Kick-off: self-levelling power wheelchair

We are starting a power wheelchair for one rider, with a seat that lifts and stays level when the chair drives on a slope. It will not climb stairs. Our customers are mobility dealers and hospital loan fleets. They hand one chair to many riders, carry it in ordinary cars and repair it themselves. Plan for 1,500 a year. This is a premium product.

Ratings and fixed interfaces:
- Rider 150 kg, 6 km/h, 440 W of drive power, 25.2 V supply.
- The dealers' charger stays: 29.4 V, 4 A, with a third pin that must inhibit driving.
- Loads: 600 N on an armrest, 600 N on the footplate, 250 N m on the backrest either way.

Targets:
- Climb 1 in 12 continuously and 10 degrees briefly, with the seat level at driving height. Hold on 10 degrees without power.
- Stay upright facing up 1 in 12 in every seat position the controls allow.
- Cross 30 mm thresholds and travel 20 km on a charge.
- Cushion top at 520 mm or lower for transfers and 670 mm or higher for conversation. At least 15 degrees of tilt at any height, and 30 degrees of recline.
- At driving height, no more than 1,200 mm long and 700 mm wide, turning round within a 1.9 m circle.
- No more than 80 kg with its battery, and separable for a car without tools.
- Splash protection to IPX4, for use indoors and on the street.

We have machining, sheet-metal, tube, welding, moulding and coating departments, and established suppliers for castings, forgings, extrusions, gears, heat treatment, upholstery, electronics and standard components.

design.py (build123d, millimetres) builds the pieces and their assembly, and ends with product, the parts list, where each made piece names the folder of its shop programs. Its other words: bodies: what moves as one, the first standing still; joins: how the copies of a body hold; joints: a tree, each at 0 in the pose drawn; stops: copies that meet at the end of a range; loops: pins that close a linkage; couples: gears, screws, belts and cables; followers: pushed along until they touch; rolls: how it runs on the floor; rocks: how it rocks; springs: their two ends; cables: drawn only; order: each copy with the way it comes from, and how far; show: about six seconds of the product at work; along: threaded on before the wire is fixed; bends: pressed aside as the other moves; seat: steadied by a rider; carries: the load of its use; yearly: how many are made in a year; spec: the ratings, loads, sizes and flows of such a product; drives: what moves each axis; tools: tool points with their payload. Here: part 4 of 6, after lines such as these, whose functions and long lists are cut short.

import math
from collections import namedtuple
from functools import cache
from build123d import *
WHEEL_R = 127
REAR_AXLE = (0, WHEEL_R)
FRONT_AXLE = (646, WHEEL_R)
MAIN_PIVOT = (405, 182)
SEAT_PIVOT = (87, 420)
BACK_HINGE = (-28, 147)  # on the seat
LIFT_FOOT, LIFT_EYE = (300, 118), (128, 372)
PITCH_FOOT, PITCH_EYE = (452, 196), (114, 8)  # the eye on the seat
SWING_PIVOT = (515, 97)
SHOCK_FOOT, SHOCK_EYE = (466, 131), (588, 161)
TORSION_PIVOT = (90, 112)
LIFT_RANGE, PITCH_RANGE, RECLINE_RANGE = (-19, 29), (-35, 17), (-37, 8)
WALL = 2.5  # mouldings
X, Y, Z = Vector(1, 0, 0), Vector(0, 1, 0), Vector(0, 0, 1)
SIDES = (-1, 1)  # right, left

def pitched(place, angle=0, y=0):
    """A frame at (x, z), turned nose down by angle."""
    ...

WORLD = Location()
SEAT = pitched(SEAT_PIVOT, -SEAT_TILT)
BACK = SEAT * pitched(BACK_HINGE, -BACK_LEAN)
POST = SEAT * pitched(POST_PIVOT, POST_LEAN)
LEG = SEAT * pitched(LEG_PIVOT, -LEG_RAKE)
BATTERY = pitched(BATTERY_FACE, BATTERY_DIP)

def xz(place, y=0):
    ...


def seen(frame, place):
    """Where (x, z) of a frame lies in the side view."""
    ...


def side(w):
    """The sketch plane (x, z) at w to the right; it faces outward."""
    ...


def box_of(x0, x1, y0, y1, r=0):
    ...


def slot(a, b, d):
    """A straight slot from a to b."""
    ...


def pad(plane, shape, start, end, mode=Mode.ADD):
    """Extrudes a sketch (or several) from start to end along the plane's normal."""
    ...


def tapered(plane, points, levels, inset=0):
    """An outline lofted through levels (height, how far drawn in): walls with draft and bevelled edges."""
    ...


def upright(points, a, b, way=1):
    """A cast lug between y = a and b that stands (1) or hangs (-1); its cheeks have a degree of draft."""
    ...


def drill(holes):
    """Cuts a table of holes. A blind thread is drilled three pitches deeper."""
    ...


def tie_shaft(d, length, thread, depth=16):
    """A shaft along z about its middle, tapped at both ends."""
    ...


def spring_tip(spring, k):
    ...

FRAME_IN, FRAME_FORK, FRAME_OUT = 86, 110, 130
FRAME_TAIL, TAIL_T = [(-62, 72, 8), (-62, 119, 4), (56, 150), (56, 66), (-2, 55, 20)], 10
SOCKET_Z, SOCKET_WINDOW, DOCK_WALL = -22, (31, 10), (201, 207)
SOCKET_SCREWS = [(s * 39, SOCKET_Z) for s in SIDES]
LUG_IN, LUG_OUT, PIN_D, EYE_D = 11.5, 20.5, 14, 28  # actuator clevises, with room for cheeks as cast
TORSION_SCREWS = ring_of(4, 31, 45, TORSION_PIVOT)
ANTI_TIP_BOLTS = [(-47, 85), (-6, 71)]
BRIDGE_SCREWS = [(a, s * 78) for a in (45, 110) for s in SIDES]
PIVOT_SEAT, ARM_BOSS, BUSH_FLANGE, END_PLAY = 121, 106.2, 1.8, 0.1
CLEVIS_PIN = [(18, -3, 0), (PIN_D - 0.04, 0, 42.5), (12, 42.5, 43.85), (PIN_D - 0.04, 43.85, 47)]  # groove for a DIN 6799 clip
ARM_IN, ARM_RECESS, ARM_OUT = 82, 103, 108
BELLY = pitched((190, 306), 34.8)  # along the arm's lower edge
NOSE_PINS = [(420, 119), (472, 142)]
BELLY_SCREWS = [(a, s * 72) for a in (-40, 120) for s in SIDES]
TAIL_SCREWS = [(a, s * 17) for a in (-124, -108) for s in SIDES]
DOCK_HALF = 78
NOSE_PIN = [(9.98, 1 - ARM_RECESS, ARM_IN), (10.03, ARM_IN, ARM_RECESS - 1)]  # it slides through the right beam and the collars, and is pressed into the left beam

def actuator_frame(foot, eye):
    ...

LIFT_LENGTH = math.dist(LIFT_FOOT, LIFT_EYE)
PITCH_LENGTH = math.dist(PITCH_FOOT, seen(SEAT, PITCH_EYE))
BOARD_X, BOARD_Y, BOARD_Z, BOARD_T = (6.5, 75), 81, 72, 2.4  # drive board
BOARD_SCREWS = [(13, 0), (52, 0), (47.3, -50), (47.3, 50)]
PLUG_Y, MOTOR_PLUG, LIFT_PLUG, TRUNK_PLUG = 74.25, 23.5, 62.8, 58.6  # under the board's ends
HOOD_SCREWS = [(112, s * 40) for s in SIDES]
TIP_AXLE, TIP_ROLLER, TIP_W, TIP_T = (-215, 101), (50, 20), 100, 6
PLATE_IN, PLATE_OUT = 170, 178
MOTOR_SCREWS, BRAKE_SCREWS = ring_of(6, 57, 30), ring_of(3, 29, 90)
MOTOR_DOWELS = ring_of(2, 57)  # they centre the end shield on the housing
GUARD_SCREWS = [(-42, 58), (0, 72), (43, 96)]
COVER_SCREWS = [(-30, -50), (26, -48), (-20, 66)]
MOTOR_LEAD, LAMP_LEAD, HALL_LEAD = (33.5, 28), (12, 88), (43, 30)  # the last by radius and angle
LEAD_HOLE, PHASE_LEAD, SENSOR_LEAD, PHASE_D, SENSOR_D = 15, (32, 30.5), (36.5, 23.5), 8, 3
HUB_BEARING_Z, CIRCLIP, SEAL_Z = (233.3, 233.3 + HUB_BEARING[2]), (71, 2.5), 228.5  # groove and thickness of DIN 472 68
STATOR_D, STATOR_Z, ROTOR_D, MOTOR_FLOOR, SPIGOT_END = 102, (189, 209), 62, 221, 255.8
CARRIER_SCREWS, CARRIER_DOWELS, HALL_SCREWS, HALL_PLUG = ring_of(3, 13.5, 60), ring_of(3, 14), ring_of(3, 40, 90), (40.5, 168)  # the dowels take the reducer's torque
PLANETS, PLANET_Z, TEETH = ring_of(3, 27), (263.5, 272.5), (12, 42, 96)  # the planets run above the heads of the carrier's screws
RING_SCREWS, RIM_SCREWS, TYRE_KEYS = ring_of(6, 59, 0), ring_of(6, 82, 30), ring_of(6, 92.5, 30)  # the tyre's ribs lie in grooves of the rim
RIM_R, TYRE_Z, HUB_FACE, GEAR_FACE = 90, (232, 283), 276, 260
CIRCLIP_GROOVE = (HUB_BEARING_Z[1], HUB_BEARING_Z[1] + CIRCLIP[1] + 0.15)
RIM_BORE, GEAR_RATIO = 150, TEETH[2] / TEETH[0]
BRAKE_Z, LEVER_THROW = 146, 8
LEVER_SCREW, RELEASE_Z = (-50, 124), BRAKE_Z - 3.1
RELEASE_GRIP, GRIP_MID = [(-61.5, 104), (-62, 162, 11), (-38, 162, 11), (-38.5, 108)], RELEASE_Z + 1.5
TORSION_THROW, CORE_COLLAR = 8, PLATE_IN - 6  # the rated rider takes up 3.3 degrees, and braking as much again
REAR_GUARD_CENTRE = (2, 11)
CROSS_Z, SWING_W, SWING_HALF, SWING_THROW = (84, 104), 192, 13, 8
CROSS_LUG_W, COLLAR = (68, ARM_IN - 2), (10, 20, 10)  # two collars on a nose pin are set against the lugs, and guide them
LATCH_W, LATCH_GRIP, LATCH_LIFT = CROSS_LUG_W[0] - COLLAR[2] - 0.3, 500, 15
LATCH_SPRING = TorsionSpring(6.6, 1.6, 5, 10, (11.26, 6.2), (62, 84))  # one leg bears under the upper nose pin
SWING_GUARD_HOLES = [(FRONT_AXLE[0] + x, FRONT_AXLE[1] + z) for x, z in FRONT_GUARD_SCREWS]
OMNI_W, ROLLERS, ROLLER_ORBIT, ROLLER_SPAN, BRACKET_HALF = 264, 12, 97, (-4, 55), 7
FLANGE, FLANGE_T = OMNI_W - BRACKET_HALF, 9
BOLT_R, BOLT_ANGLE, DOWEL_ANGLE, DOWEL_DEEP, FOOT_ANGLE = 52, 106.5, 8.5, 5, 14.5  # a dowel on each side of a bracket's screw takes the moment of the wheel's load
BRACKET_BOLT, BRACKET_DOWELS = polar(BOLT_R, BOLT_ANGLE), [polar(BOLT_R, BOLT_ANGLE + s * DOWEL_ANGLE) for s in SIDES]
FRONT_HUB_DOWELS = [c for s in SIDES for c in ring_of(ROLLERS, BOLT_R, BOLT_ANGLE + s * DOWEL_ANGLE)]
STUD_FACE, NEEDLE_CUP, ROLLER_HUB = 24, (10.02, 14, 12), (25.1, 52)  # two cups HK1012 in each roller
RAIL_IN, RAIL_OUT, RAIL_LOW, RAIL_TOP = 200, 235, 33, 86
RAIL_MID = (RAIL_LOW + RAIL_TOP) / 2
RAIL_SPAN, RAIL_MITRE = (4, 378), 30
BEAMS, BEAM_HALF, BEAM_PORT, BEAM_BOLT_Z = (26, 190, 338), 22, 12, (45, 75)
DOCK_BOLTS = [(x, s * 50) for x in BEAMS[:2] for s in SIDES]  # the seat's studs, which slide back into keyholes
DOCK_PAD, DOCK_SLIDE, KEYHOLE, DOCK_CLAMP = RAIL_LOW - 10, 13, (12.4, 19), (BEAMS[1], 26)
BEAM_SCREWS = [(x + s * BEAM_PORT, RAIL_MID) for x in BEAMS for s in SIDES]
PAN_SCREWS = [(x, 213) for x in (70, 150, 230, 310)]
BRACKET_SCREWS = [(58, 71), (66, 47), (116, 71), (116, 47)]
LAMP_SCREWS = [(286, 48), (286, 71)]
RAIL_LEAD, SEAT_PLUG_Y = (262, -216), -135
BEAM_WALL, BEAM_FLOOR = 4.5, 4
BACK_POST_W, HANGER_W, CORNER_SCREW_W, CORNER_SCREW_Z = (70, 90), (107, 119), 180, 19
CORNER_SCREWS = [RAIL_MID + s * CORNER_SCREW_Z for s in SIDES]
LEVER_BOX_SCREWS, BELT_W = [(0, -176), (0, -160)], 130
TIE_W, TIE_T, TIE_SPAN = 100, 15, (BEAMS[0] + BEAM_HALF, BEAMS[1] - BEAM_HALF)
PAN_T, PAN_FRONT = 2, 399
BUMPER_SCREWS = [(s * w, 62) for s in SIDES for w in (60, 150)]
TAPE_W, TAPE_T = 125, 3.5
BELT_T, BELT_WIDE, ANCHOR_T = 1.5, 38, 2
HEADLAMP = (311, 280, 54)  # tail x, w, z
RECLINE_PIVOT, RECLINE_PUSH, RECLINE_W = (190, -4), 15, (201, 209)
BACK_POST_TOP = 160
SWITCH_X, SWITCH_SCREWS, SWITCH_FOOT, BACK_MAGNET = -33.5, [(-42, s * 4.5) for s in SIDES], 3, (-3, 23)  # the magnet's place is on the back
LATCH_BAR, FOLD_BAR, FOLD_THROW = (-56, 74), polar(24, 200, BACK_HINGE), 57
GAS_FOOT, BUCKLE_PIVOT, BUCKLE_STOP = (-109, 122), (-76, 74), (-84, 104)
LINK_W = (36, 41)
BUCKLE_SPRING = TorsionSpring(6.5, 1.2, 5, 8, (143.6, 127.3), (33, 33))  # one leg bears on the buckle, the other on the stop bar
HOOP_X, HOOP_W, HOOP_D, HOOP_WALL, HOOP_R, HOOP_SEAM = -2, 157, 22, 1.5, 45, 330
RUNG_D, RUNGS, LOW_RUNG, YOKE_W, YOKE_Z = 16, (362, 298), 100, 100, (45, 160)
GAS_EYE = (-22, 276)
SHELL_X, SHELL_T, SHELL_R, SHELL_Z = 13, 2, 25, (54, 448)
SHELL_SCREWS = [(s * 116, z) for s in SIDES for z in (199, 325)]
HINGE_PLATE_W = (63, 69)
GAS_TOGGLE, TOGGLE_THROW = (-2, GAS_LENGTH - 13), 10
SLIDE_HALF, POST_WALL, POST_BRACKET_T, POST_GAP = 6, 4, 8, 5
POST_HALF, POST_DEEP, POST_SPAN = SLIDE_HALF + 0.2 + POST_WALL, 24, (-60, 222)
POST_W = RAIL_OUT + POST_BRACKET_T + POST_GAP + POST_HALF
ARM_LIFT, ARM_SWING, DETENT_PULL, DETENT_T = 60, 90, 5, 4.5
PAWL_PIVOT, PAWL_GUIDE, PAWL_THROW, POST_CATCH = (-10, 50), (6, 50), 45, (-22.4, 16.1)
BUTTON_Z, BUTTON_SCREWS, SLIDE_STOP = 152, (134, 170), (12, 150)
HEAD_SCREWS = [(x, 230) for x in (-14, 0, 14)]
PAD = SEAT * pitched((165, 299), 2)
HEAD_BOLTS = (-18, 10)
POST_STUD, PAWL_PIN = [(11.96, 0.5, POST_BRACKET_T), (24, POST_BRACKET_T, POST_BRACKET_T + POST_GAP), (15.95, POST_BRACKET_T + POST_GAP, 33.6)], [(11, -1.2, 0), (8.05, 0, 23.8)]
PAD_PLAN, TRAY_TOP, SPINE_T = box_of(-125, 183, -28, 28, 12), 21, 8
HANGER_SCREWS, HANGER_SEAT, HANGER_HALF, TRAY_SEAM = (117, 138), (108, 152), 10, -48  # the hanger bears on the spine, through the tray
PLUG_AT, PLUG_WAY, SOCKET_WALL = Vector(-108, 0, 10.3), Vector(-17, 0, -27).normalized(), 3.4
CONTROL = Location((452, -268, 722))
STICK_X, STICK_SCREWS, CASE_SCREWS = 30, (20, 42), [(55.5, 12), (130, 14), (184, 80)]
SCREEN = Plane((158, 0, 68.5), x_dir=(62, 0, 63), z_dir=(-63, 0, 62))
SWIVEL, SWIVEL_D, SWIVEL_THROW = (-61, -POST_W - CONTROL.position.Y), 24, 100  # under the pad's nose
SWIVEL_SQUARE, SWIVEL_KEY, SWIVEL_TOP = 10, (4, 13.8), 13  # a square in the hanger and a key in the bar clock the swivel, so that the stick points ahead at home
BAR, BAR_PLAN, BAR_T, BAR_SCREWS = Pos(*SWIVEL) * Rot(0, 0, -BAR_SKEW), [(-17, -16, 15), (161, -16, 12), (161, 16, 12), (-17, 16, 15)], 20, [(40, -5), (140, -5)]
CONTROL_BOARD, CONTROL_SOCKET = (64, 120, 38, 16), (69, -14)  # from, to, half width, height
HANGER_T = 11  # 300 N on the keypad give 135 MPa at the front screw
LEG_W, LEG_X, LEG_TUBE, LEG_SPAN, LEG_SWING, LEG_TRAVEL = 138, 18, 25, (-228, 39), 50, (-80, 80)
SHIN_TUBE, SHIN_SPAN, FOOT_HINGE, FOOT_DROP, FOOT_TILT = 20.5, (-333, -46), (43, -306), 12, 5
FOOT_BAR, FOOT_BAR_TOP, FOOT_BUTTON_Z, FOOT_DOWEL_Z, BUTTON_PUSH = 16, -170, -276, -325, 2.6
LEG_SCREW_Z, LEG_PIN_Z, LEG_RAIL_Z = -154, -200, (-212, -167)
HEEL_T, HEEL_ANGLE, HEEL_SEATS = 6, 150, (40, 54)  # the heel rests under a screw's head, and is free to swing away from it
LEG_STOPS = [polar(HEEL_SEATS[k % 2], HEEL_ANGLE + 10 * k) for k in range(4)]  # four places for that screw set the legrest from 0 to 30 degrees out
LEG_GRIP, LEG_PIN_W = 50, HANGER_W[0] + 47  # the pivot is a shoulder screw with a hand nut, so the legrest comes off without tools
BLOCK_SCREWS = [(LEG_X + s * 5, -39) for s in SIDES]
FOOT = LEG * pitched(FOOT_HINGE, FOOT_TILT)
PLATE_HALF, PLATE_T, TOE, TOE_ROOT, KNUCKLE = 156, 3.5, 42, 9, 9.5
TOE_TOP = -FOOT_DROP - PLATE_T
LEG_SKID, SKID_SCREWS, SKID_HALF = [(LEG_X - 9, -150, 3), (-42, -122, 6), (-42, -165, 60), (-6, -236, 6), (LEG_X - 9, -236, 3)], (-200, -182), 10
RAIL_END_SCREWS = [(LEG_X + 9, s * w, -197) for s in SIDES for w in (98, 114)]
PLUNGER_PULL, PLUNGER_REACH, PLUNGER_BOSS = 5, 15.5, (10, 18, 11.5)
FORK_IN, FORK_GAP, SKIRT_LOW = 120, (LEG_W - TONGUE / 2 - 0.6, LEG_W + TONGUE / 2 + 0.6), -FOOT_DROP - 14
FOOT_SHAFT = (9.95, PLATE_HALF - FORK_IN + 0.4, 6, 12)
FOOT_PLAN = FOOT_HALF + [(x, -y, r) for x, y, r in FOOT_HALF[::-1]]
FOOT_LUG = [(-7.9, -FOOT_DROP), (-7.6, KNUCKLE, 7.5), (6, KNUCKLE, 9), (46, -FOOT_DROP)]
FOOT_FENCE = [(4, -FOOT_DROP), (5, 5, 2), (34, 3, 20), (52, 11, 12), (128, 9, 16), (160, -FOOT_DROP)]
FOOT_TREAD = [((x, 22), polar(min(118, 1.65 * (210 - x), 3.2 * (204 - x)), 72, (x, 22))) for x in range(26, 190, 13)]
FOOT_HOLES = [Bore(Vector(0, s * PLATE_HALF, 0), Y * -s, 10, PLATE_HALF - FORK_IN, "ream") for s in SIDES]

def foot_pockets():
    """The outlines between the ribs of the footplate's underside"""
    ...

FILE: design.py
@cache
def make_footplate(holes=True):
    """A ribbed casting with a skirt, a fence on each side and a fork for each foot bar."""
    top, (inner, outer) = -FOOT_DROP, FORK_GAP
    with BuildPart() as p:
        add(tapered(Plane.XY, FOOT_PLAN, [(SKIRT_LOW, 0.4), (top, 0)]))
        add([tapered(Plane.XY, pocket, [(SKIRT_LOW, -0.3), (TOE_TOP, 0)]) for pocket in foot_pockets()], mode=Mode.SUBTRACT)
        for s in SIDES:
            add(tapered(Plane.XY, box_of(-12, TOE + 2, s * inner, s * outer), [(SKIRT_LOW, -0.3), (TOE_TOP, 0)]), mode=Mode.SUBTRACT)
            add(tapered(Plane.XY, box_of(-12, KNUCKLE + TOE_ROOT + 2, s * inner, s * outer), [(TOE_TOP, 0), (top, 0.1)]), mode=Mode.SUBTRACT)
            add([upright(FOOT_LUG, s * FORK_IN, s * inner), upright(FOOT_LUG, s * outer, s * PLATE_HALF), upright(FOOT_FENCE, s * (PLATE_HALF - 5), s * PLATE_HALF)])
        pad(Plane.XY, [slot((a[0], s * a[1]), (b[0], s * b[1]), 5) for a, b in FOOT_TREAD for s in SIDES], top, top + 0.8)
        drill(FOOT_HOLES if holes else [])
    return p.part


@cache
def make_foot_shaft():
    return tie_shaft(*FOOT_SHAFT)


# ---------------------------------------------------------------- how it goes together
PLACES, BODIES, JOINS, STEPS = {}, {"frame": []}, [], [[]]
JOINTS, STOPS, LOOPS, COUPLES, SPRINGS, DRIVES = [], [], [], [], [], []
HAND = {-1: "right", 1: "left"}


def toward(frame, way):
    return [round(v, 5) for v in (frame * Pos(Vector(way))).position - frame.position]


def point(frame, place=(0, 0, 0)):
    return [round(v, 3) for v in (frame * Pos(Vector(place))).position]


def aimed(frame, at, way):
    """A place in a frame, with z along way."""
    return frame * Plane(Vector(at), z_dir=Vector(way)).location


def copy(piece, at, body):
    PLACES.setdefault(piece, []).append(at)
    name = f"{piece}-{len(PLACES[piece])}"
    BODIES.setdefault(body, []).append(name)
    return name


def put(names, way=None, travel=0):
    STEPS[-1].append({"put": names, **({"from": list(way), "travel": travel} if way is not None else {})})
    return names


def fit(piece, at, body, way=None, travel=0, **joins):
    """One copy in one step; press=, glue=, weld= and so on name what it is joined to."""
    name = put([copy(piece, at, body)], way, travel)[0]
    JOINS.extend([name, other, kind] for kind, others in joins.items() for other in ([others] if isinstance(others, str) else others))
    return name


def aside():
    STEPS.append([])


def built(name):
    """Closes the group that aside() began."""
    steps = STEPS.pop()
    STEPS[-1].append({"group": name, "steps": steps})
    return "@" + name


def screws(kind, d, length, body, frame, places, out, travel=0):
    """Screws whose heads bear at places, all put in from out. Metric screws without a lock nut come with a thread-locking patch."""
    name = f"{kind} screw {'M' * (kind != 'Tapping')}{d}x{length}"
    SCREWS[name] = (kind, d, length)
    return put([copy(name, aimed(frame, p, out), body) for p in places], toward(frame, out), travel or length + 10)


def end_screws(d, length, body, frame, place, w):
    """A screw in each end of a shaft across the chair."""
    for s in SIDES:
        screws("Button", d, length, body, frame, [xz(place, s * w)], Y * s)


def bearing(name, at, inner_body, outer_body, way, travel, seat):
    rings = put([copy(f"{name} inner", at, inner_body), copy(f"{name} outer", at, outer_body)], way, travel)
    JOINS.append([rings[1], seat, "press"])
    return rings


def joint(name, on, moves, at, axis=Y, span=None, kind="hinge", stops=(), **more):
    JOINTS.append({"name": name, "type": kind, "on": on, "moves": moves, "at": list(at), "axis": list(axis), **({"range": list(span)} if span else {}), **more})
    STOPS.extend({"joint": name, "at": end, "between": list(pair)} for end, pair in zip(span or (), stops))


def wound(piece, spring, at, bodies, way, travel):
    """A torsion spring about z, with its legs on two bodies."""
    name = fit(piece, at, bodies[1], way, travel)
    SPRINGS.append({"copy": name, "from": [bodies[0], point(at, spring_tip(spring, 0))], "to": [bodies[1], point(at, spring_tip(spring, 1))]})


def axle(place, s):
    """z outward along an axle at (x, z), y up."""
    return Plane(xz(place), x_dir=X * -s, z_dir=Y * s).location


def clevis(frame, place, body, away):
    """The pin goes in through the hole at the left, and is shimmed to the lugs as cast; its clip comes from away."""
    at = Plane(point(frame, xz(place, LUG_OUT)), x_dir=Vector(away) * -1, z_dir=-Y).location
    fit("Clevis pin", at, body, Y, 170)
    fit("Shim", at * Pos(0, 0, CLEVIS_PIN[2][1] - 1), body)
    STEPS[-1][-1]["path"] = [[0, -6, 0], list(away)]
    fit("E-clip", at * Pos(0, 0, CLEVIS_PIN[2][1] + 0.02), body, toward(at, -X), Vector(away).length)


def blanking_plug(place, s, w, body, into):
    fit("Blanking plug", aimed(WORLD, xz(place, s * (w - 6.5)), Y * s), body, Y * s, 15, press=into)


def post_bar(place):
    """Through both back posts."""
    bar = fit("Post bar", aimed(SEAT, xz(place), Y), "seat", Y, 190)
    for s in SIDES:
        fit("Black washer M6", aimed(SEAT, xz(place, s * BACK_POST_W[1]), Y * s), "seat", Y * s, 15)
    end_screws(6, 12, "seat", SEAT, place, BACK_POST_W[1] + 1.6)
    return bar


def plunger(name, at, on):
    pair = put([copy("Plunger body", at, on), copy("Plunger pin", at, f"{name} plunger")], toward(at, Z), 25)
    joint(f"{name} plunger", on, f"{name} plunger", point(at), toward(at, Z), (0, PLUNGER_PULL), "slide", [pair, pair], holds_by=pair)
    return pair


SCREWS = {}
UP, AHEAD, ABOVE_SEAT = list(Z), list(X), toward(SEAT, Z)

# Lower frame, anti-tip gear and dock
frame = fit("Lower frame", WORLD, "frame")
aside()
fit("Anti-tip bar", aimed(WORLD, xz(TIP_AXLE), Y), "frame")
for s in SIDES:
    name = f"{HAND[s]} anti-tip roller"
    fit("Anti-tip roller", aimed(WORLD, xz(TIP_AXLE, s * (TIP_W - 20.5)), Y * s), name, Y * s, 30)
    joint(name, "frame", name, xz(TIP_AXLE, s * 90))
    fit(f"Anti-tip arm {HAND[s]}", WORLD, "frame", Y * s, 30)
end_screws(6, 16, "frame", WORLD, TIP_AXLE, TIP_W + TIP_T)
put([built("anti-tip gear")], -Z, 120)
for s in SIDES:
    screws("Button", 8, 30, "frame", WORLD, [xz(c, s * (FRAME_IN + TAIL_T)) for c in ANTI_TIP_BOLTS], Y * s)
    put([copy("Lock nut M8", aimed(WORLD, xz(c, s * (FRAME_IN - TIP_T)), Y * -s), "frame") for c in ANTI_TIP_BOLTS], Y * -s, 20)
fit("Battery socket", BATTERY, "frame", toward(BATTERY, -X), 30)
screws("Button", 4, 10, "frame", BATTERY, [(DOCK_WALL[0] - 3, *c) for c in SOCKET_SCREWS], -X)
aside()
bridge = fit("Dock bridge", BATTERY, "frame")
for c in BOARD_SCREWS:
    fit("Standoff", BATTERY * Pos(*c, 66), "frame", toward(BATTERY, -Z), 15, press=bridge)
for c in HOOD_SCREWS:
    fit("Clinch nut", BATTERY * Pos(*c, 68), "frame", toward(BATTERY, Z), 10, press=bridge)
for s in SIDES:
    fit("Gap pad", BATTERY * Pos(0, s * 59, 0), "frame", toward(BATTERY, Z), 10, glue=bridge)
put([built("dock")], toward(BATTERY, Z), 200)
screws("Button", 5, 8, "frame", BATTERY, [(*c, -63.5) for c in BRIDGE_SCREWS], Z, travel=170)
for d, x, s in ((PHASE_D, MOTOR_PLUG, -1), (PHASE_D, MOTOR_PLUG, 1), (6, LIFT_PLUG, -1), (6, LIFT_PLUG, 1), (7, TRUNK_PLUG - 8, -1)):
    fit(f"Cable clip {d}", BATTERY * Pos(x, s * PLUG_Y, 0) * Rot(0, 0, 90 - 90 * s), "frame", Y * s, 15, glue=bridge)
fit("Drive board", BATTERY * Pos(0, 0, BOARD_Z), "frame", toward(BATTERY, Z), 20)
screws("Button", 3, 8, "frame", BATTERY, [(*c, BOARD_Z + BOARD_T) for c in BOARD_SCREWS], Z)

# Rear drives
for s in SIDES:
    hand, out = HAND[s], Y * s
    mount, wheel, rotor, lever = (f"{hand} {part}" for part in ("drive", "wheel", "rotor", "brake release"))
    at, pivot = axle(REAR_AXLE, s), axle(TORSION_PIVOT, s)
    handed = at * Rot(0, 0, 90 + 90 * s)
    spots = lambda places, w: [(x, s * w, WHEEL_R + z) for x, z in places]
    spring = put([copy("Torsion housing", pivot, "frame"), copy("Torsion core", pivot * Rot(0, 0, 90 + 90 * s), mount)], out, 100)
    screws("Cap", 6, 16, "frame", WORLD, [xz(c, s * (FRAME_OUT + 6)) for c in TORSION_SCREWS], out)
    joint(f"{hand} rear springing", "frame", mount, xz(TORSION_PIVOT, s * 150), Y, (0, TORSION_THROW), stops=[spring, spring], holds_by=spring)
    aside()
    housing = fit("Motor housing", at, mount)
    fit("Hall board", at * Pos(0, 0, MOTOR_FLOOR) * Rot(0, 180, 120 + 120 * s), mount, -out, 60)
    screws("Button", 3, 6, mount, at, [(*c, MOTOR_FLOOR - 1.6) for c in HALL_SCREWS], -Z)
    outer_bearing = bearing("Rotor bearing", at * Pos(0, 0, 217), rotor, mount, -out, 60, housing)
    stator = fit("Stator", at, mount, -out, 60, glue=housing)
    aside()
    shaft = fit("Rotor shaft", at, rotor)
    magnets = fit("Rotor", at, rotor, out, 100, press=shaft)
    put([built(rotor)], -out, 110)
    aside()
    plate_at = Pos(0, (PLATE_IN + PLATE_OUT) * (s > 0), 0) * axle(REAR_AXLE, -1)
    plate = fit("Drive plate", plate_at, mount)
    inner_bearing = bearing("Rotor bearing", at * Pos(0, 0, PLATE_IN), rotor, mount, -out, 20, plate)
    fit("Lead seal", plate_at, mount, -out, 20, press=plate)
    for c in spots(MOTOR_DOWELS, PLATE_IN):
        fit("Dowel 5x16", aimed(WORLD, c, out), mount, -out, 25, press=plate)
    put([built(f"{hand} end shield")], -out, 50)
    JOINS += [[ring[0], shaft, "press"] for ring in (outer_bearing, inner_bearing)]
    screws("Cap", 5, 16, mount, WORLD, spots(MOTOR_SCREWS, PLATE_IN), -out)
    brake, _, release = put([copy("Brake", at, mount), copy("Brake disc", at, rotor), copy(f"Release arm {hand}", handed, lever)], -out, 40)
    screws("Cap", 4, 30, mount, WORLD, spots(BRAKE_SCREWS, BRAKE_Z), -out)
    fit(f"Brake cover {hand}", handed, mount, -out, 80)
    screws("Button", 4, 10, mount, WORLD, spots(COVER_SCREWS, PLATE_IN - WALL), -out)
    fit(f"Release grip {hand}", handed, lever, UP, 70)
    screws("Button", 3, 6, lever, WORLD, spots([LEVER_SCREW], GRIP_MID - 4), -out)
    put([built(mount)], out, 120)
    fit("Large washer M12", pivot * Pos(0, 0, PLATE_OUT), mount, out, 15)
    screws("Cap", 12, 30, mount, pivot, [Z * (PLATE_OUT + 3)], Z)
    aside()
    mudguard = fit(f"Rear mudguard {hand}", handed, mount)
    fit("Brake lamp", Pos(REAR_GUARD_CENTRE[0], 0, REAR_GUARD_CENTRE[1]) * Pos(xz(REAR_AXLE)) * Rot(0, 4, 0) * axle((0, 0), s), mount, UP, 20, glue=mudguard)
    fit("Lamp plug", aimed(WORLD, spots([LAMP_LEAD], 0)[0], out), mount, out, 30, snap=mudguard)
    put([built(f"{hand} rear mudguard")], out, 120)
    screws("Button", 4, 10, mount, WORLD, spots(GUARD_SCREWS, PLATE_OUT + WALL), out)
    aside()
    hub = fit("Rear hub", at, wheel)
    bearing("Hub bearing", at * Pos(0, 0, HUB_BEARING_Z[0]), mount, wheel, out, 40, hub)
    fit("Circlip", at * Pos(0, 0, CIRCLIP_GROOVE[0]), wheel, out, 30, snap=hub)
    fit("Hub seal", at * Pos(0, 0, SEAL_Z), wheel, -out, 15, press=hub)
    tyre = fit("Tyre", at, wheel, out, 60, press=hub)
    fit("Rim ring", at, wheel, out, 20)
    screws("Button", 5, 12, wheel, at, [(*c, HUB_FACE + 3) for c in RIM_SCREWS], Z)
    put([built(wheel)], out, 80)
    for c in CARRIER_DOWELS:
        fit("Dowel 6x16", at * Pos(*c, GEAR_FACE - 16), mount, out, 40, press=housing)
    sun = fit("Sun gear", at, rotor, out, 30, glue=shaft)
    fit("Planet carrier", at, mount, out, 40)
    screws("Button", 5, 16, mount, at, [(*c, GEAR_FACE) for c in CARRIER_SCREWS], Z)
    planets = [fit("Planet", at * Pos(*c), f"{hand} planet {k + 1}", out, 30) for k, c in enumerate(PLANETS)]
    ring = fit("Ring gear", at, wheel, out, 40)
    screws("Cap", 5, 12, wheel, at, [(*c, GEAR_FACE + 4) for c in RING_SCREWS], Z)
    fit("Rear cap", at, wheel, out, 20, snap=ring)
    joint(wheel, mount, wheel, xz(REAR_AXLE, s * 257))
    joint(rotor, mount, rotor, xz(REAR_AXLE, s * 200))
    joint(lever, mount, lever, xz(REAR_AXLE, s * 144), Y, (0, LEVER_THROW), stops=[(release, brake)] * 2, holds_by=[release, brake])
    COUPLES.append({"follows": rotor, "drive": wheel, "ratio": -GEAR_RATIO, "between": [sun, ring], "unit": True})
    for k, c in enumerate(PLANETS):
        joint(f"{hand} planet {k + 1}", mount, f"{hand} planet {k + 1}", point(at, (*c, sum(PLANET_Z) / 2)))
        COUPLES.append({"follows": f"{hand} planet {k + 1}", "drive": wheel, "ratio": TEETH[2] / TEETH[1], "between": [planets[k], ring], "unit": True})
    DRIVES.append({"joint": wheel, "by": [stator, magnets], "rated": 17, "peak": 45, "speed": 750, "brake": True})

# Upper arm with both actuators and the seat dock
aside()
arm = fit("Upper arm", WORLD, "arm")
for s in SIDES:
    fit("Pivot bush", aimed(WORLD, xz(MAIN_PIVOT, s * ARM_BOSS), Y * s), "arm", Y * s, 35, press=arm)
nose_latch = fit("Nose latch", WORLD, "nose latch", -Z, 80)
wound("Latch spring", LATCH_SPRING, pitched(NOSE_PINS[0]) * side(0).location, ("arm", "nose latch"), (-1, 0, 0), 100)
collars = [Plane(xz(NOSE_PINS[1], s * (CROSS_LUG_W[0] - 0.2)), x_dir=-Z, z_dir=Y * -s).location for s in SIDES]
put([copy("Shaft collar", at, "arm") for at in collars], -Z, 80)
nose_pins = [fit("Nose pin", aimed(WORLD, xz(c), Y), "arm", Y, 220, press=arm) for c in NOSE_PINS]
put([copy("Set screw M5x5", aimed(at, (NOSE_PIN[0][0] / 2 + 5, 0, COLLAR[2] / 2), X), "arm") for at in collars], -Z, 60)
screws("Button", 6, 8, "arm", BELLY, [(*c, 0) for c in TAIL_SCREWS], -Z)
for s in SIDES:
    fit(f"Nose cover {HAND[s]}", WORLD, "arm", Y * s, 15, glue=arm)
fit("Belly cover", BELLY, "arm", toward(BELLY, -Z), 30)
screws("Button", 4, 8, "arm", BELLY, [(*c, 3 - WALL) for c in BELLY_SCREWS], -Z)
pitch_at = actuator_frame(PITCH_FOOT, seen(SEAT, PITCH_EYE))
pitch_drive = put([copy("Pitch actuator", pitch_at, "pitch case"), copy("Pitch rod", pitch_at * Pos(0, 0, PITCH_LENGTH), "pitch rod")], toward(pitch_at, (0.35, 0, 1)), 200)
clevis(WORLD, PITCH_FOOT, "arm", (-120, 0, -40))
blanking_plug(PITCH_FOOT, 1, ARM_RECESS, "arm", arm)
aside()
dock = fit("Seat dock", SEAT, "seat")
for s in SIDES:
    fit("Seat bush", aimed(SEAT, Y * (s * DOCK_HALF), Y * s), "seat", Y * s, 20, press=dock)
put([built("seat dock")], ABOVE_SEAT, 80)
for s in SIDES:
    fit("Seat sleeve", aimed(WORLD, xz(SEAT_PIVOT, s * (ARM_OUT - 7)), Y * -s), "arm", Y * s, 35, press=arm)
fit("Seat shaft", aimed(WORLD, xz(SEAT_PIVOT), Y), "arm", Y, 220)
for s in SIDES:
    fit("Large washer M6", aimed(WORLD, xz(SEAT_PIVOT, s * (ARM_OUT - 7)), Y * s), "arm", Y * s, 15)
end_screws(6, 12, "arm", WORLD, SEAT_PIVOT, ARM_OUT - 5.4)
for s in SIDES:
    blanking_plug(SEAT_PIVOT, s, ARM_OUT, "arm", arm)
clevis(SEAT, PITCH_EYE, "seat", (160, 0, -40))
arm_group = built("arm")
lift_at = actuator_frame(LIFT_FOOT, LIFT_EYE)
lift_drive = put([copy("Lift actuator", lift_at, "lift case"), copy("Lift rod", lift_at * Pos(0, 0, LIFT_LENGTH), "lift rod")], toward(lift_at, Z), 120)
clevis(WORLD, LIFT_FOOT, "frame", (30, 0, 120))
blanking_plug(LIFT_FOOT, 1, FRAME_OUT, "frame", frame)
put([arm_group], UP, 300)
for s in SIDES:
    fit("Pivot sleeve", aimed(WORLD, xz(MAIN_PIVOT, s * PIVOT_SEAT), Y * -s), "frame", Y * s, 30, press=frame)
fit("Pivot shaft", aimed(WORLD, xz(MAIN_PIVOT), Y), "frame", Y, 270)
for s in SIDES:
    at = aimed(WORLD, xz(MAIN_PIVOT, s * PIVOT_SEAT), Y * s)
    cup = fit("Pivot cup", at, "frame", Y * s, 20)
    screws("Button", 8, 16, "frame", at, [Z * 2.5], Z)
    fit("Pivot cap", at, "frame", Y * s, 15, snap=cup)
clevis(WORLD, LIFT_EYE, "arm", (220, 0, 0))
blanking_plug(LIFT_EYE, 1, ARM_OUT, "arm", arm)
joint("lift", "frame", "arm", xz(MAIN_PIVOT), Y, LIFT_RANGE)
joint("seat pitch", "arm", "seat", xz(SEAT_PIVOT), Y, PITCH_RANGE)
for name, on, to, at, length, span in (("lift", "frame", "arm", lift_at, LIFT_LENGTH, (-42, 64)), ("pitch", "arm", "seat", pitch_at, PITCH_LENGTH, (-24, 68))):
    joint(f"{name} foot", on, f"{name} case", point(at))
    joint(f"{name} stroke", f"{name} case", f"{name} rod", point(at, (0, 0, length)), toward(at, Z), None, "slide")
    LOOPS.append({"between": [f"{name} rod", to], "at": point(at, (0, 0, length)), "axis": list(Y)})
# As drawn: 7 kN on a lever of 123 mm, and 6 kN on 88 mm. With 150 kg on the seat, the worst poses ask 6.2 and 4.8 kN of the two.
DRIVES += [{"joint": "lift", "by": lift_drive, "rated": 800, "peak": 1000, "speed": 4, "brake": True}, {"joint": "seat pitch", "by": pitch_drive, "rated": 540, "peak": 700, "speed": 5, "brake": True}]

# Front module
aside()
crossmember = fit("Crossmember", WORLD, "front module")
for s in SIDES:
    hand, out = HAND[s], Y * s
    swing, wheel = f"{hand} swing arm", f"{hand} front wheel"
    at = axle(FRONT_AXLE, s)
    aside()
    lever = fit("Swing arm", Pos(out * SWING_W), swing)
    for way in SIDES:
        fit("Swing bush", aimed(WORLD, xz(SWING_PIVOT, s * SWING_W + way * SWING_HALF), Y * way), swing, Y * way, 20, press=lever)
    fit("Stub axle", at, swing, out, 40)
    fit("Large washer M8", aimed(at, Z * (SWING_W - SWING_HALF), -Z), swing, -out, 15)
    screws("Button", 8, 16, swing, at, [Z * (SWING_W - SWING_HALF - 2)], -Z)
    put([built(swing)], AHEAD, 60)
    fit("Swing pin", aimed(WORLD, xz(SWING_PIVOT, s * 194), out), "front module", out, 80)
    for w, way in ((228, 1), (160, -1)):
        fit("Large washer M6", aimed(WORLD, xz(SWING_PIVOT, s * w), out * way), "front module", out * way, 15)
        screws("Button", 6, 12, "front module", WORLD, [xz(SWING_PIVOT, s * (w + 1.6 * way))], out * way)
    shock_at = Pos(out * SWING_W) * actuator_frame(SHOCK_FOOT, SHOCK_EYE) * Rot(0, 0, 90 + 90 * s)
    shock = put([copy("Shock body", shock_at, f"{hand} shock"), copy("Shock rod", shock_at, f"{hand} shock rod")], toward(actuator_frame(SHOCK_FOOT, SHOCK_EYE), -X), 60)
    for c, body in ((SHOCK_FOOT, f"{hand} shock"), (SHOCK_EYE, f"{hand} shock rod")):
        screws("Button", 8, 40, body, WORLD, [xz(c, s * (SWING_W + 13))], out)
        fit("Lock nut M8", aimed(WORLD, xz(c, s * (SWING_W - 13)), -out), body, -out, 15)
    fit(f"Front mudguard {hand}", at * Rot(0, 0, 90 + 90 * s), swing, out, 100)
    screws("Button", 5, 16, swing, WORLD, [xz(c, s * (SWING_W + SWING_HALF + WALL)) for c in SWING_GUARD_HOLES], out)
    joint(f"{hand} front springing", "front module", swing, xz(SWING_PIVOT, s * SWING_W), Y, (-SWING_THROW, 0), stops=[shock, shock], holds_by=shock)
    joint(f"{hand} shock foot", "front module", f"{hand} shock", point(shock_at))
    joint(f"{hand} shock stroke", f"{hand} shock", f"{hand} shock rod", point(shock_at), toward(shock_at, Z), None, "slide")
    LOOPS.append({"between": [f"{hand} shock rod", swing], "at": list(xz(SHOCK_EYE, s * SWING_W)), "axis": list(Y)})
    aside()
    phase = 14
    hub_at = at * Rot(0, 0, phase if s < 0 else 180 - phase - 2 * BOLT_ANGLE)
    hub = fit("Front hub", hub_at, wheel)
    JOINS += [[dowel, hub, "press"] for dowel in put([copy("Dowel 4x12", hub_at * Pos(*c, FLANGE - DOWEL_DEEP), wheel) for c in FRONT_HUB_DOWELS], out, 30)]
    bearing("Front bearing", at * Pos(0, 0, 247), swing, wheel, -out, 40, hub)
    fit("Bearing spacer", at * Pos(0, 0, 258), swing, out, 40)
    bearing("Front bearing", at * Pos(0, 0, 271), swing, wheel, out, 40, hub)
    seats, groups = [Pos(out * OMNI_W) * axle(FRONT_AXLE, -1) * Rot(0, 0, phase + 360 * k / ROLLERS) for k in range(ROLLERS)], []
    for k, seat in enumerate(seats):
        roller, spin = f"{hand} roller {k + 1}", seat * Pos(0, ROLLER_ORBIT, 0) * Rot(0, 90, 0)
        aside()
        core, tread = fit("Roller core", spin, roller), fit("Roller tread", spin, roller, toward(spin, Z), 70)
        JOINS.append([tread, core, "overmould"])
        for z, way in ((ROLLER_HUB[0], -1), (ROLLER_HUB[1] - NEEDLE_CUP[2], 1)):
            fit("Needle cup", spin * Pos(0, 0, z), roller, toward(spin, Z * way), 45, press=core)
        stud = fit("Roller stud", spin, wheel, toward(spin, Z), 50)
        fit("Thrust washer", spin * Pos(0, 0, STUD_FACE), wheel, toward(spin, -Z), 35)
        fit("Roller bracket", seat, wheel, toward(spin, -Z), 40, press=stud)
        joint(roller, wheel, roller, point(spin, (0, 0, 38)), toward(spin, Z))
        groups.append(built(roller))
    put(groups, out, 60)  # nested into a ring in a jig
    screws("Button", 6, 20, wheel, WORLD, [(seat * Pos(*BRACKET_BOLT)).position - out * (BRACKET_HALF + FLANGE_T) for seat in seats], -out)
    put([built(wheel)], out, 80)
    fit("Axle washer", at * Pos(0, 0, 282), swing, out, 15)
    screws("Button", 8, 16, swing, at, [Z * 284], Z)
    fit("Front cap", at, wheel, out, 25, snap=hub)
    joint(wheel, swing, wheel, xz(FRONT_AXLE, s * OMNI_W))
put([built("front module")], AHEAD, 150)
joint("nose latch", "arm", "nose latch", xz(NOSE_PINS[0]), Y, (-LATCH_LIFT, 0), stops=[(nose_latch, nose_pins[1])] * 2)
joint("front module", "arm", "front module", xz(NOSE_PINS[0]), X, (0, 90), "slide", [(crossmember, nose_pins[0])], comes_out=True, holds_by=[nose_latch, crossmember], after={"nose latch": -LATCH_LIFT, "seat pitch": -20})

# Seat frame with its lamps
aside()
rails = {-1: fit("Side rail right", SEAT, "seat")}
aside()
fit("Rear beam", SEAT * Pos(BEAMS[0], 0, 0), "seat")
for s in SIDES:
    fit("Back post", SEAT * Pos(0, s * sum(BACK_POST_W) / 2, 0), "seat", toward(SEAT, -X), 30)
    screws("Cap", 8, 20, "seat", SEAT, [(RAIL_SPAN[0] + BEAM_WALL, s * sum(BACK_POST_W) / 2, z) for z in BEAM_BOLT_Z], X, 70)
for s in SIDES:
    fit("Back tie", SEAT * Pos(0, s * TIE_W, 0), "seat", toward(SEAT, X), 30)
    screws("Cap", 8, 20, "seat", SEAT, [(TIE_SPAN[0] - BEAM_WALL, s * TIE_W, z) for z in BEAM_BOLT_Z], -X, 70)
fit("Back switch", SEAT, "seat", ABOVE_SEAT, 20)
screws("Button", 3, 8, "seat", SEAT, [(x, y - sum(BACK_POST_W) / 2, BACK_POST_TOP + SWITCH_FOOT) for x, y in SWITCH_SCREWS], Z)
latch_bar = post_bar(LATCH_BAR)
for s in SIDES:
    aside()
    seam = SEAT * Pos(0, 0, RAIL_MID)
    lower = fit(f"Tail corner {HAND[-s]}", seam * Rot(180, 0, 0), "seat")
    lamp = fit("Corner lamp", seam * Rot(90 + 90 * s, 0, 0), "seat", ABOVE_SEAT, 30, glue=lower)
    fit(f"Tail corner {HAND[s]}", seam, "seat", ABOVE_SEAT, 30, weld=lower)  # by ultrasound
    put([built(f"{HAND[s]} tail corner")], toward(SEAT, -X), 30)
    screws("Tapping", 3.5, 13, "seat", SEAT, [(RAIL_SPAN[0] + BEAM_WALL, s * CORNER_SCREW_W, z) for z in CORNER_SCREWS], X, travel=60)
put([built("rear beam")], Y, 40)
aside()
fit("Middle beam", SEAT * Pos(BEAMS[1], 0, 0), "seat")
lever_unit = put([copy("Lever case", SEAT, "seat"), copy("Recline lever", SEAT, "recline lever")], toward(SEAT, -Z), 20)
screws("Button", 4, 8, "seat", SEAT, [(BEAMS[1] + x, y, RAIL_LOW - 3) for x, y in LEVER_BOX_SCREWS], -Z)
fit("Seat plug", SEAT * Pos(BEAMS[1] + 4, SEAT_PLUG_Y, RAIL_LOW), "seat", toward(SEAT, -Z), 20, glue="Middle beam-1")
put([built("middle beam")], Y, 40)
screws("Cap", 8, 20, "seat", SEAT, [(TIE_SPAN[1] + BEAM_WALL, s * TIE_W, z) for s in SIDES for z in BEAM_BOLT_Z], X, 70)
aside()
fit("Front beam", SEAT * Pos(BEAMS[2], 0, 0), "seat")
leg_stops = {}
for s in SIDES:
    w = sum(HANGER_W) / 2
    fit("Leg hanger", SEAT * Pos(0, s * w, 0), "seat", toward(SEAT, -Z), 70)
    screws("Cap", 6, 16, "seat", SEAT, [(BEAMS[2] + BEAM_HALF - BEAM_WALL, s * w, z) for z in BEAM_BOLT_Z], -X, 70)
    leg_stops[s] = screws("Cap", 8, 12, "seat", LEG, [xz(LEG_STOPS[0], s * HANGER_W[1])], Y * s)[0]
put([built("front beam")], Y, 40)
rails[1] = fit("Side rail left", SEAT, "seat", Y, 40)
for s in SIDES:
    screws("Cap", 6, 20, "seat", SEAT, [xz(c, s * (RAIL_IN + 4)) for c in BEAM_SCREWS], Y * s)
    fit("Grommet", SEAT * Pos(RAIL_LEAD[0], -s * RAIL_LEAD[1], RAIL_LOW), "seat", toward(SEAT, -Z), 10, snap=rails[s])
    fit("Indicator LED", SEAT * Pos(0, s * 216, RAIL_LOW + 4), "seat", toward(SEAT, X), 40, glue=rails[s])
    fit(f"Indicator lens {HAND[s]}", SEAT, "seat", toward(SEAT, X), 50, glue=rails[s])
    fit(f"Headlamp {HAND[s]}", SEAT * Pos(HEADLAMP[0], s * HEADLAMP[1], HEADLAMP[2]), "seat", Y * s, 20)
    screws("Button", 5, 10, "seat", SEAT, [xz(c, s * (RAIL_OUT + 3)) for c in LAMP_SCREWS], Y * s)
for c in DOCK_BOLTS:
    fit("Crush sleeve", SEAT * Pos(*c, RAIL_LOW), "seat", ABOVE_SEAT, 60, press="Rear beam-1" if c[0] == BEAMS[0] else "Middle beam-1")
aside()
pan = fit("Seat pan", SEAT, "seat")
fit("Bumper", SEAT, "seat", toward(SEAT, X), 20)
screws("Tapping", 4.2, 13, "seat", SEAT, [(PAN_FRONT - PAN_T, *c) for c in BUMPER_SCREWS], -X)
tapes = [fit("Hook tape", SEAT * Pos(0, s * TAPE_W, 0), "seat", ABOVE_SEAT, 10, glue=pan) for s in SIDES]
put([built("pan")], ABOVE_SEAT, 80)
screws("Button", 5, 8, "seat", SEAT, [(x, s * w, RAIL_TOP + PAN_T) for x, w in PAN_SCREWS for s in SIDES], Z)
screws("Button", 6, 70, "seat", SEAT, [(*c, RAIL_TOP + PAN_T) for c in DOCK_BOLTS], Z)
put([copy("Dock stud", SEAT * Pos(*c), "seat") for c in DOCK_BOLTS], toward(SEAT, -Z), 25)
put([built("seat frame")])
STEPS[-1][-1]["path"] = [toward(SEAT, X * DOCK_SLIDE), toward(SEAT, Z * 120)]
fit("Clamp lever", SEAT * Pos(*DOCK_CLAMP, RAIL_LOW - 6) * Rot(180, 0, 0), "seat", toward(SEAT, -Z), 45)
fit("Lap belt", SEAT, "seat", toward(SEAT, (-0.1, 0, 1)), 140)
screws("Button", 6, 16, "seat", SEAT, [(RAIL_SPAN[0] - ANCHOR_T, s * BELT_W, RAIL_MID) for s in SIDES], -X)

# Backrest
BEHIND = toward(BACK, -X)
aside()
hoop = fit("Lower hoop", BACK, "back")
aside()
yoke = fit("Back yoke", BACK, "back")
low = fit("Low rung", BACK * Pos(0, 0, LOW_RUNG), "back", toward(BACK, Z), 100, weld=yoke)
for s in SIDES:
    fit("Hinge plate", BACK * Pos(0, s * sum(HINGE_PLATE_W) / 2 + 3, 0), "back", BEHIND, 30, weld=[yoke, low])
put([built("yoke")], toward(BACK, Z), 330)
JOINS.append([yoke, hoop, "weld"])
rungs = [fit("Back rung", BACK * Pos(0, 0, RUNGS[1]), "back", toward(BACK, Z), 60, weld=hoop)]
aside()
push_bar = fit("Push bar", BACK, "back")
rungs.append(fit("Back rung", BACK * Pos(0, 0, RUNGS[0]), "back", toward(BACK, -Z), 60, weld=push_bar))
put([built("push bar")], toward(BACK, Z), 30)
JOINS.append([push_bar, hoop, "weld"])
for s in SIDES:
    fit("Spring lug", BACK * Pos(0, s * (LINK_W[0] + 2) + 2, 0), "back", BEHIND, 30, weld=rungs)
    fit("Back strap", BACK * Pos(HOOP_X - RUNG_D / 2, s * 79, 86) * Rot(-2 * s, 0, 0), "back", BEHIND, 20, weld=[*rungs, low])
    fit("Shell strip", BACK * Pos(0, s * 116, 0), "back", toward(BACK, X), 20, weld=[*rungs, yoke])
fit("Back magnet", BACK, "back", -Y, 15, glue="Hinge plate-1")
aside()
fit("Shell doubler", BACK, "back", BEHIND, 20, glue=fit("Back shell", BACK, "back"))
put([built("back shell")], toward(BACK, X), 30)
screws("Button", 6, 16, "back", BACK, [(SHELL_X + SHELL_T / 2, *c) for c in SHELL_SCREWS], X)
put([copy("Lock nut M6", aimed(BACK, (HOOP_X + RUNG_D / 2, *c), -X), "back") for c in SHELL_SCREWS], BEHIND, 15)

gas_at = actuator_frame(seen(BACK, GAS_EYE), seen(SEAT, GAS_FOOT))


def eye_bar(frame, place, body):
    """A bar through an eye of the gas spring, with a spacer on each side."""
    fit("Eye bar", aimed(frame, xz(place), Y), body, Y, 80)
    for s in SIDES:
        fit("Eye spacer", aimed(frame, xz(place, s * 7.1), Y * s), body, Y * s, 40)


aside()
*gas, _ = put([copy("Gas cylinder", gas_at, "gas cylinder"), copy("Gas rod", gas_at, "gas rod"), copy("Gas toggle", gas_at, "gas release")])
eye_bar(BACK, GAS_EYE, "back")
eye_bar(SEAT, GAS_FOOT, "link")
links = [fit("Fold link", SEAT * Pos(0, -LINK_W[0], 0), "link", -Y, 20)]
screws("Button", 6, 16, "link", SEAT, [xz(GAS_FOOT, -LINK_W[1])], -Y)
buckle = fit("Buckle", SEAT, "buckle", Y, 80)
wound("Buckle spring", BUCKLE_SPRING, SEAT * pitched(BUCKLE_PIVOT) * side(0).location, ("buckle", "link"), ABOVE_SEAT, 22)
bars = [fit("Link bar", aimed(SEAT, xz(c), Y), "link", Y, 80) for c in (BUCKLE_PIVOT, BUCKLE_STOP)]
screws("Button", 6, 16, "link", SEAT, [xz(c, -LINK_W[1]) for c in (BUCKLE_PIVOT, BUCKLE_STOP)], -Y)
links.append(fit("Fold link", SEAT * Pos(0, LINK_W[1], 0), "link", Y, 20))
screws("Button", 6, 16, "link", SEAT, [xz(c, LINK_W[1]) for c in (GAS_FOOT, BUCKLE_PIVOT, BUCKLE_STOP)], Y)
put([built("gas spring and link")], toward(BACK, (-0.06, 0, -1)), 360)
end_screws(6, 16, "back", BACK, GAS_EYE, LINK_W[0] + 4)
put([built("backrest")])
STEPS[-1][-1]["path"] = [toward(SEAT, move) for move in ((0, 0, -8), (-3, 0, -2.3), (-300, 0, 0))]
fold_bar = post_bar(FOLD_BAR)
for s in SIDES:
    fit("Link spacer", aimed(SEAT, xz(BACK_HINGE, s * (LINK_W[1] + 0.5)), Y * s), "seat", toward(SEAT, X), 40)
fit("Back shaft", aimed(SEAT, xz(BACK_HINGE), Y), "seat", Y, 190)
for s in SIDES:
    fit("Large washer M6", aimed(SEAT, xz(BACK_HINGE, s * BACK_POST_W[1]), Y * s), "seat", Y * s, 15)
end_screws(6, 12, "seat", SEAT, BACK_HINGE, BACK_POST_W[1] + 1.6)
BUCKLE_THROW = 37.3
joint("buckle", "link", "buckle", point(SEAT, xz(BUCKLE_PIVOT)), Y, (0, BUCKLE_THROW), stops=[(buckle, latch_bar), (buckle, bars[1])])
joint("back fold", "seat", "link", point(BACK), Y, (0, FOLD_THROW), stops=[(links[0], latch_bar), (links[0], fold_bar)], holds_by=[buckle, latch_bar], after={"buckle": BUCKLE_THROW})
joint("recline", "link", "back", point(BACK), Y, RECLINE_RANGE, stops=[("Hinge plate-1", fold_bar), (yoke, links[0])], holds_by=gas, after={"back fold": 0, "recline lever": RECLINE_PUSH})
joint("gas spring eye", "back", "gas cylinder", point(gas_at))
joint("gas spring stroke", "gas cylinder", "gas rod", point(gas_at), toward(gas_at, Z), None, "slide")
joint("recline lever", "seat", "recline lever", point(SEAT, xz(RECLINE_PIVOT, -sum(RECLINE_W) / 2)), Y, (0, RECLINE_PUSH), stops=[lever_unit] * 2, holds_by=lever_unit)
joint("gas release", "gas rod", "gas release", point(gas_at, xz(GAS_TOGGLE)))
COUPLES.append({"follows": "gas release", "drive": "recline lever", "ratio": TOGGLE_THROW / RECLINE_PUSH, "cable": True})
LOOPS.append({"between": ["gas rod", "link"], "at": point(SEAT, xz(GAS_FOOT)), "axis": list(Y)})

# Armrests
for s in SIDES:
    hand, out = HAND[s], Y * s
    post, rest, pawl, button = (f"{hand} {part}" for part in ("post", "armrest", "pawl", "detent"))
    at, pad_at = POST * Pos(out * POST_W), PAD * Pos(out * POST_W)
    outside = at * Rot(0, 0, 90 + 90 * s)
    on_rail = aimed(POST, out * RAIL_OUT, out)
    aside()
    bracket = fit("Post bracket", POST * Pos(out * (RAIL_OUT + POST_BRACKET_T / 2)), "seat")
    stop = fit("Post stop", POST * Pos(out * (RAIL_OUT + POST_BRACKET_T + 12)), "seat", out, 15, weld=bracket)
    fit("Post stud", on_rail, "seat", out, 15, weld=bracket)
    catch = fit("Dowel 8x12", aimed(POST, xz(POST_CATCH, s * (RAIL_OUT + 0.5)), out), "seat", out, 20, press=bracket)
    put([built(f"{hand} post bracket")], out, 20)
    screws("Button", 6, 16, "seat", SEAT, [xz(c, s * (RAIL_OUT + POST_BRACKET_T)) for c in BRACKET_SCREWS], out)
    aside()
    tube = fit(f"Arm post {hand}", at, post)
    friction = fit("Wave washer M8", aimed(at, xz(PAWL_PIVOT, -s * POST_HALF), -out), post, -out, 10)
    pawl_at = at * Pos(out * -(POST_HALF + 2))
    strut = fit("Arm pawl", pawl_at, pawl, -out, 20)
    pins = [fit("Pawl pin", aimed(at, xz(c, -s * (POST_HALF + 3.5)), out), post, -out, 30, press=tube) for c in (PAWL_PIVOT, PAWL_GUIDE)]
    fit("Pawl grip", pawl_at, pawl, toward(at, -X), 45, glue=strut)
    slide = fit("Arm slide", at, rest, toward(at, Z), 170)
    stop_screw = screws("Button", 4, 8, post, at, [xz(SLIDE_STOP, -s * POST_HALF)], -out)[0]
    detent = put([copy(f"Detent {part}", outside * Pos(0, -POST_HALF, 0), body) for part, body in (("plate", post), ("button", button))], out, 20)
    screws("Button", 3, 8, post, at, [xz((0, z), s * (POST_HALF + DETENT_T)) for z in BUTTON_SCREWS], out)
    fit("Lead clip", outside * Pos(0, -SLIDE_HALF, 0), rest, out, 10)
    screws("Button", 4, 8, rest, at, [xz(c, s * (SLIDE_HALF + 2)) for c in HEAD_SCREWS], out)
    tray = fit("Arm tray", pad_at, rest, toward(PAD, Z), 20)
    fit("Arm spine", pad_at, rest, toward(PAD, Z), 30)
    screws("Button", 6, 20, rest, pad_at, [(x, 0, WALL + SPINE_T) for x in HEAD_BOLTS], Z)
    if s < 0:
        fit("Controller plug", pad_at * Plane(PLUG_AT, x_dir=Y.cross(PLUG_WAY) * -1, z_dir=PLUG_WAY).location, rest, toward(PAD, PLUG_WAY), 20)
        fit("Socket nut", aimed(pad_at, PLUG_AT - PLUG_WAY * SOCKET_WALL, -PLUG_WAY), rest, toward(PAD, -PLUG_WAY), 20)
    fit("Arm pad", pad_at, rest, toward(PAD, Z), 30, glue=tray)
    if s < 0:
        aside()
        aside()
        shell = fit("Controller shell left", CONTROL, "controller")
        fit("Joystick", CONTROL * Pos(STICK_X, 0, 0), "controller", -Y, 50)
        fit("Controller board", CONTROL * Pos(0, 0, CONTROL_BOARD[3]), "controller", -Y, 50)
        fit("Bend relief", aimed(CONTROL, (1.62, 0, 17), (-37, 0, -3)), "controller", -Y, 20)
        # Display and keypad are plugged in while the case is open; the liner of their right halves is drawn when it is shut
        fit("Display", CONTROL * SCREEN.location, "controller", toward(CONTROL, SCREEN.z_dir), 20, glue=shell)
        fit("Keypad", CONTROL, "controller", UP, 10, glue=shell)
        fit("Controller shell right", CONTROL, "controller", -Y, 60)
        screws("Tapping", 3.5, 13, "controller", CONTROL, [xz(c, -3) for c in CASE_SCREWS], -Y)
        controller, bar_at = built("controller"), CONTROL * BAR
        bar = fit("Controller bar", bar_at, "controller")
        screws("Button", 3, 6, "controller", bar_at, [xz(c, BAR_PLAN[0][1]) for c in BAR_SCREWS], -Y)
        swivel = put([copy("Swivel stud", bar_at, rest), copy("Swivel sleeve", bar_at, "controller")], -Z, 40)
        JOINS.append([swivel[1], bar, "press"])
        fit("Controller hanger", CONTROL, rest, UP, 20)
        fit("Black washer M6", bar_at * Pos(0, 0, SWIVEL_TOP), rest, UP, 15)
        screws("Button", 6, 12, rest, bar_at, [Z * (SWIVEL_TOP + 1.6)], Z)
        put([controller], UP, 20)
        screws("Button", 5, 30, "controller", CONTROL, [(STICK_SCREWS[0], 0, -BAR_T)], -Z)
        fit("Thumb screw", aimed(CONTROL, (STICK_SCREWS[1], 0, -BAR_T), -Z), "controller", -Z, 45)
        put([built("controller on its bar")], toward(PAD, -Z), 20)
        screws("Button", 6, 20, rest, pad_at, [(x, 0, -HANGER_T) for x in HANGER_SCREWS], -Z)
        joint("controller swing", rest, "controller", point(bar_at), Z, (-SWIVEL_THROW, 0), stops=[swivel] * 2, holds_by=swivel)
    put([built(rest)], out, 40)
    fit("Axle washer", on_rail * Pos(0, 0, POST_STUD[-1][2]), "seat", out, 15)
    screws("Button", 8, 12, "seat", on_rail, [Z * (POST_STUD[-1][2] + 2)], Z)
    joint(f"{hand} pawl", post, pawl, point(at, xz(PAWL_PIVOT)), Y, (0, PAWL_THROW), stops=[(strut, pins[1])] * 2, holds_by=[friction, strut])
    joint(f"{hand} armrest swing", "seat", post, point(at), Y, (-ARM_SWING, 0), stops=[(tube, stop)] * 2, holds_by=[strut, catch], after={f"{hand} pawl": PAWL_THROW})
    joint(f"{hand} detent", post, button, point(at, xz((0, BUTTON_Z))), out, (0, DETENT_PULL), "slide", [detent, detent], holds_by=detent)
    joint(f"{hand} armrest height", post, rest, point(at, xz((0, BUTTON_Z))), toward(at, Z), (0, ARM_LIFT), "slide", [(slide, stop_screw)] * 2, holds_by=[detent[1], slide], after={f"{hand} detent": DETENT_PULL})

# Legrest
FOOT_THROW = 90 + FOOT_TILT
aside()
leg_rail = fit("Leg rail", LEG, "legrest")
legs = {s: fit("Leg tube", LEG * Pos(0, s * LEG_W, 0), "legrest", Y * s, 20, weld=leg_rail) for s in SIDES}
catch = fit("Plate catch", LEG, "legrest", toward(LEG, Z), 20)
screws("Button", 4, 8, "legrest", LEG, [(LEG_X - 1, s * 12, LEG_RAIL_Z[1] + 4) for s in SIDES], Z)
screws("Button", 4, 5, "legrest", LEG, RAIL_END_SCREWS, X)
skid = fit("Leg skid", LEG, "legrest", toward(LEG, -X), 20)
screws("Button", 5, 16, "legrest", LEG, [(LEG_X - 7, 0, z) for z in SKID_SCREWS], X, 40)
heels, shins, shin_stops, feet, foot_stops, buttons, length_pins = ({} for _ in range(7))
for s in SIDES:
    at, button = LEG * Pos(0, s * LEG_W, 0), f"{HAND[s]} foot button"
    fit("Leg cheek", at * Pos(0, s * (LEG_TUBE / 2 + 1.5), 0), "legrest", Y * s, 20, weld=legs[s])
    heels[s] = fit("Leg heel", at * Pos(0, -s * (LEG_TUBE + HEEL_T) / 2, 0), "legrest", Y * -s, 20, weld=legs[s])
    for way, t in ((s, 3), (-s, HEEL_T)):
        screws("Button", 4, t + 2, "legrest", at, [xz(c, way * (LEG_TUBE / 2 + t)) for c in BLOCK_SCREWS], Y * way)
    fit("Tube plug", at, "legrest", toward(LEG, Z), 15, press=legs[s])
    fit("Clinch nut", aimed(at, (LEG_X, -s * LEG_TUBE / 2, LEG_SCREW_Z), Y * -s), "legrest", Y * -s, 10, press=legs[s])
    aside()
    feet[s] = fit("Foot bar", at, "feet")
    button_at = aimed(at, (LEG_X, s * FOOT_BAR / 2, FOOT_BUTTON_Z), Y * s)
    buttons[s] = put([copy("Button sleeve", button_at, "feet"), copy("Foot button", button_at, button)], Y * s, 20)
    JOINS.append([buttons[s][0], feet[s], "glue"])
    shins[s] = fit(f"Shin tube {HAND[s]}", at, "shins", toward(LEG, Z), 180)
    STEPS[-1][-1]["aside"] = {buttons[s][1]: list(Y * (-s * BUTTON_PUSH))}
    foot_stops[s] = fit("Dowel 6x20", aimed(at, (LEG_X, -10, FOOT_DOWEL_Z), Y), "shins", Y, 25, press=shins[s])
    fit("Shin glide", at, "shins", toward(LEG, -Z), 20, press=shins[s])
    put([built(f"{HAND[s]} shin")], toward(LEG, -Z), 220)
    shin_stops[s] = screws("Button", 4, 6, "legrest", at, [(LEG_X, -s * (LEG_TUBE / 2 + 2), LEG_SCREW_Z)], Y * -s)[0]
    joint(button, "feet", button, point(button_at), Y * -s, (0, BUTTON_PUSH), "slide", [buttons[s]] * 2, holds_by=buttons[s])
    boss_at = aimed(at, (LEG_X - LEG_TUBE / 2, 0, LEG_PIN_Z), -X)
    fit("Plunger boss", boss_at, "legrest", toward(boss_at, Z), 15, weld=legs[s])
    length_pins[s] = plunger(f"{HAND[s]} length", boss_at * Pos(0, 0, PLUNGER_BOSS[2]), "legrest")
aside()
footplate = fit("Footplate", FOOT, "footplate")
striker = fit("Catch striker", FOOT, "footplate", toward(FOOT, Z), 10, glue=footplate)
put([built("footplate")], toward(FOOT, X), 80)
for s in SIDES:
    at = FOOT * Pos(0, s * (FORK_IN + PLATE_HALF) / 2, 0)
    fit("Foot shaft", aimed(at, (0, 0, 0), Y), "feet", Y * s, 50)
    for way in SIDES:
        fit("Large washer M6", aimed(at, Y * (way * FOOT_SHAFT[1] / 2), Y * way), "feet", Y * way, 15)
    end_screws(6, 12, "feet", at, (0, 0), FOOT_SHAFT[1] / 2 + 1.6)
put([built("legrest")])
STEPS[-1][-1]["path"] = [toward(LEG, move) for move in ((0, 0, -6), (8, 0, -11), (330, 0, 0))]  # the heels hook under their stops
for s in SIDES:
    at = aimed(LEG, Y * (s * LEG_PIN_W), Y * s)
    fit("Shoulder screw", at, "seat", Y * s, 75)
    fit("Leg washer", at * Pos(0, 0, -LEG_GRIP), "seat", Y * -s, 25)
    fit("Knurled nut", at * Pos(0, 0, -LEG_GRIP - 12), "seat", Y * -s, 25)
LENGTH_FREE = {f"{hand} length plunger": PLUNGER_PULL for hand in HAND.values()}
joint("legrest angle", "seat", "legrest", point(LEG), Y, (-LEG_SWING, 0), stops=[(heels[-1], leg_stops[-1])] * 2)
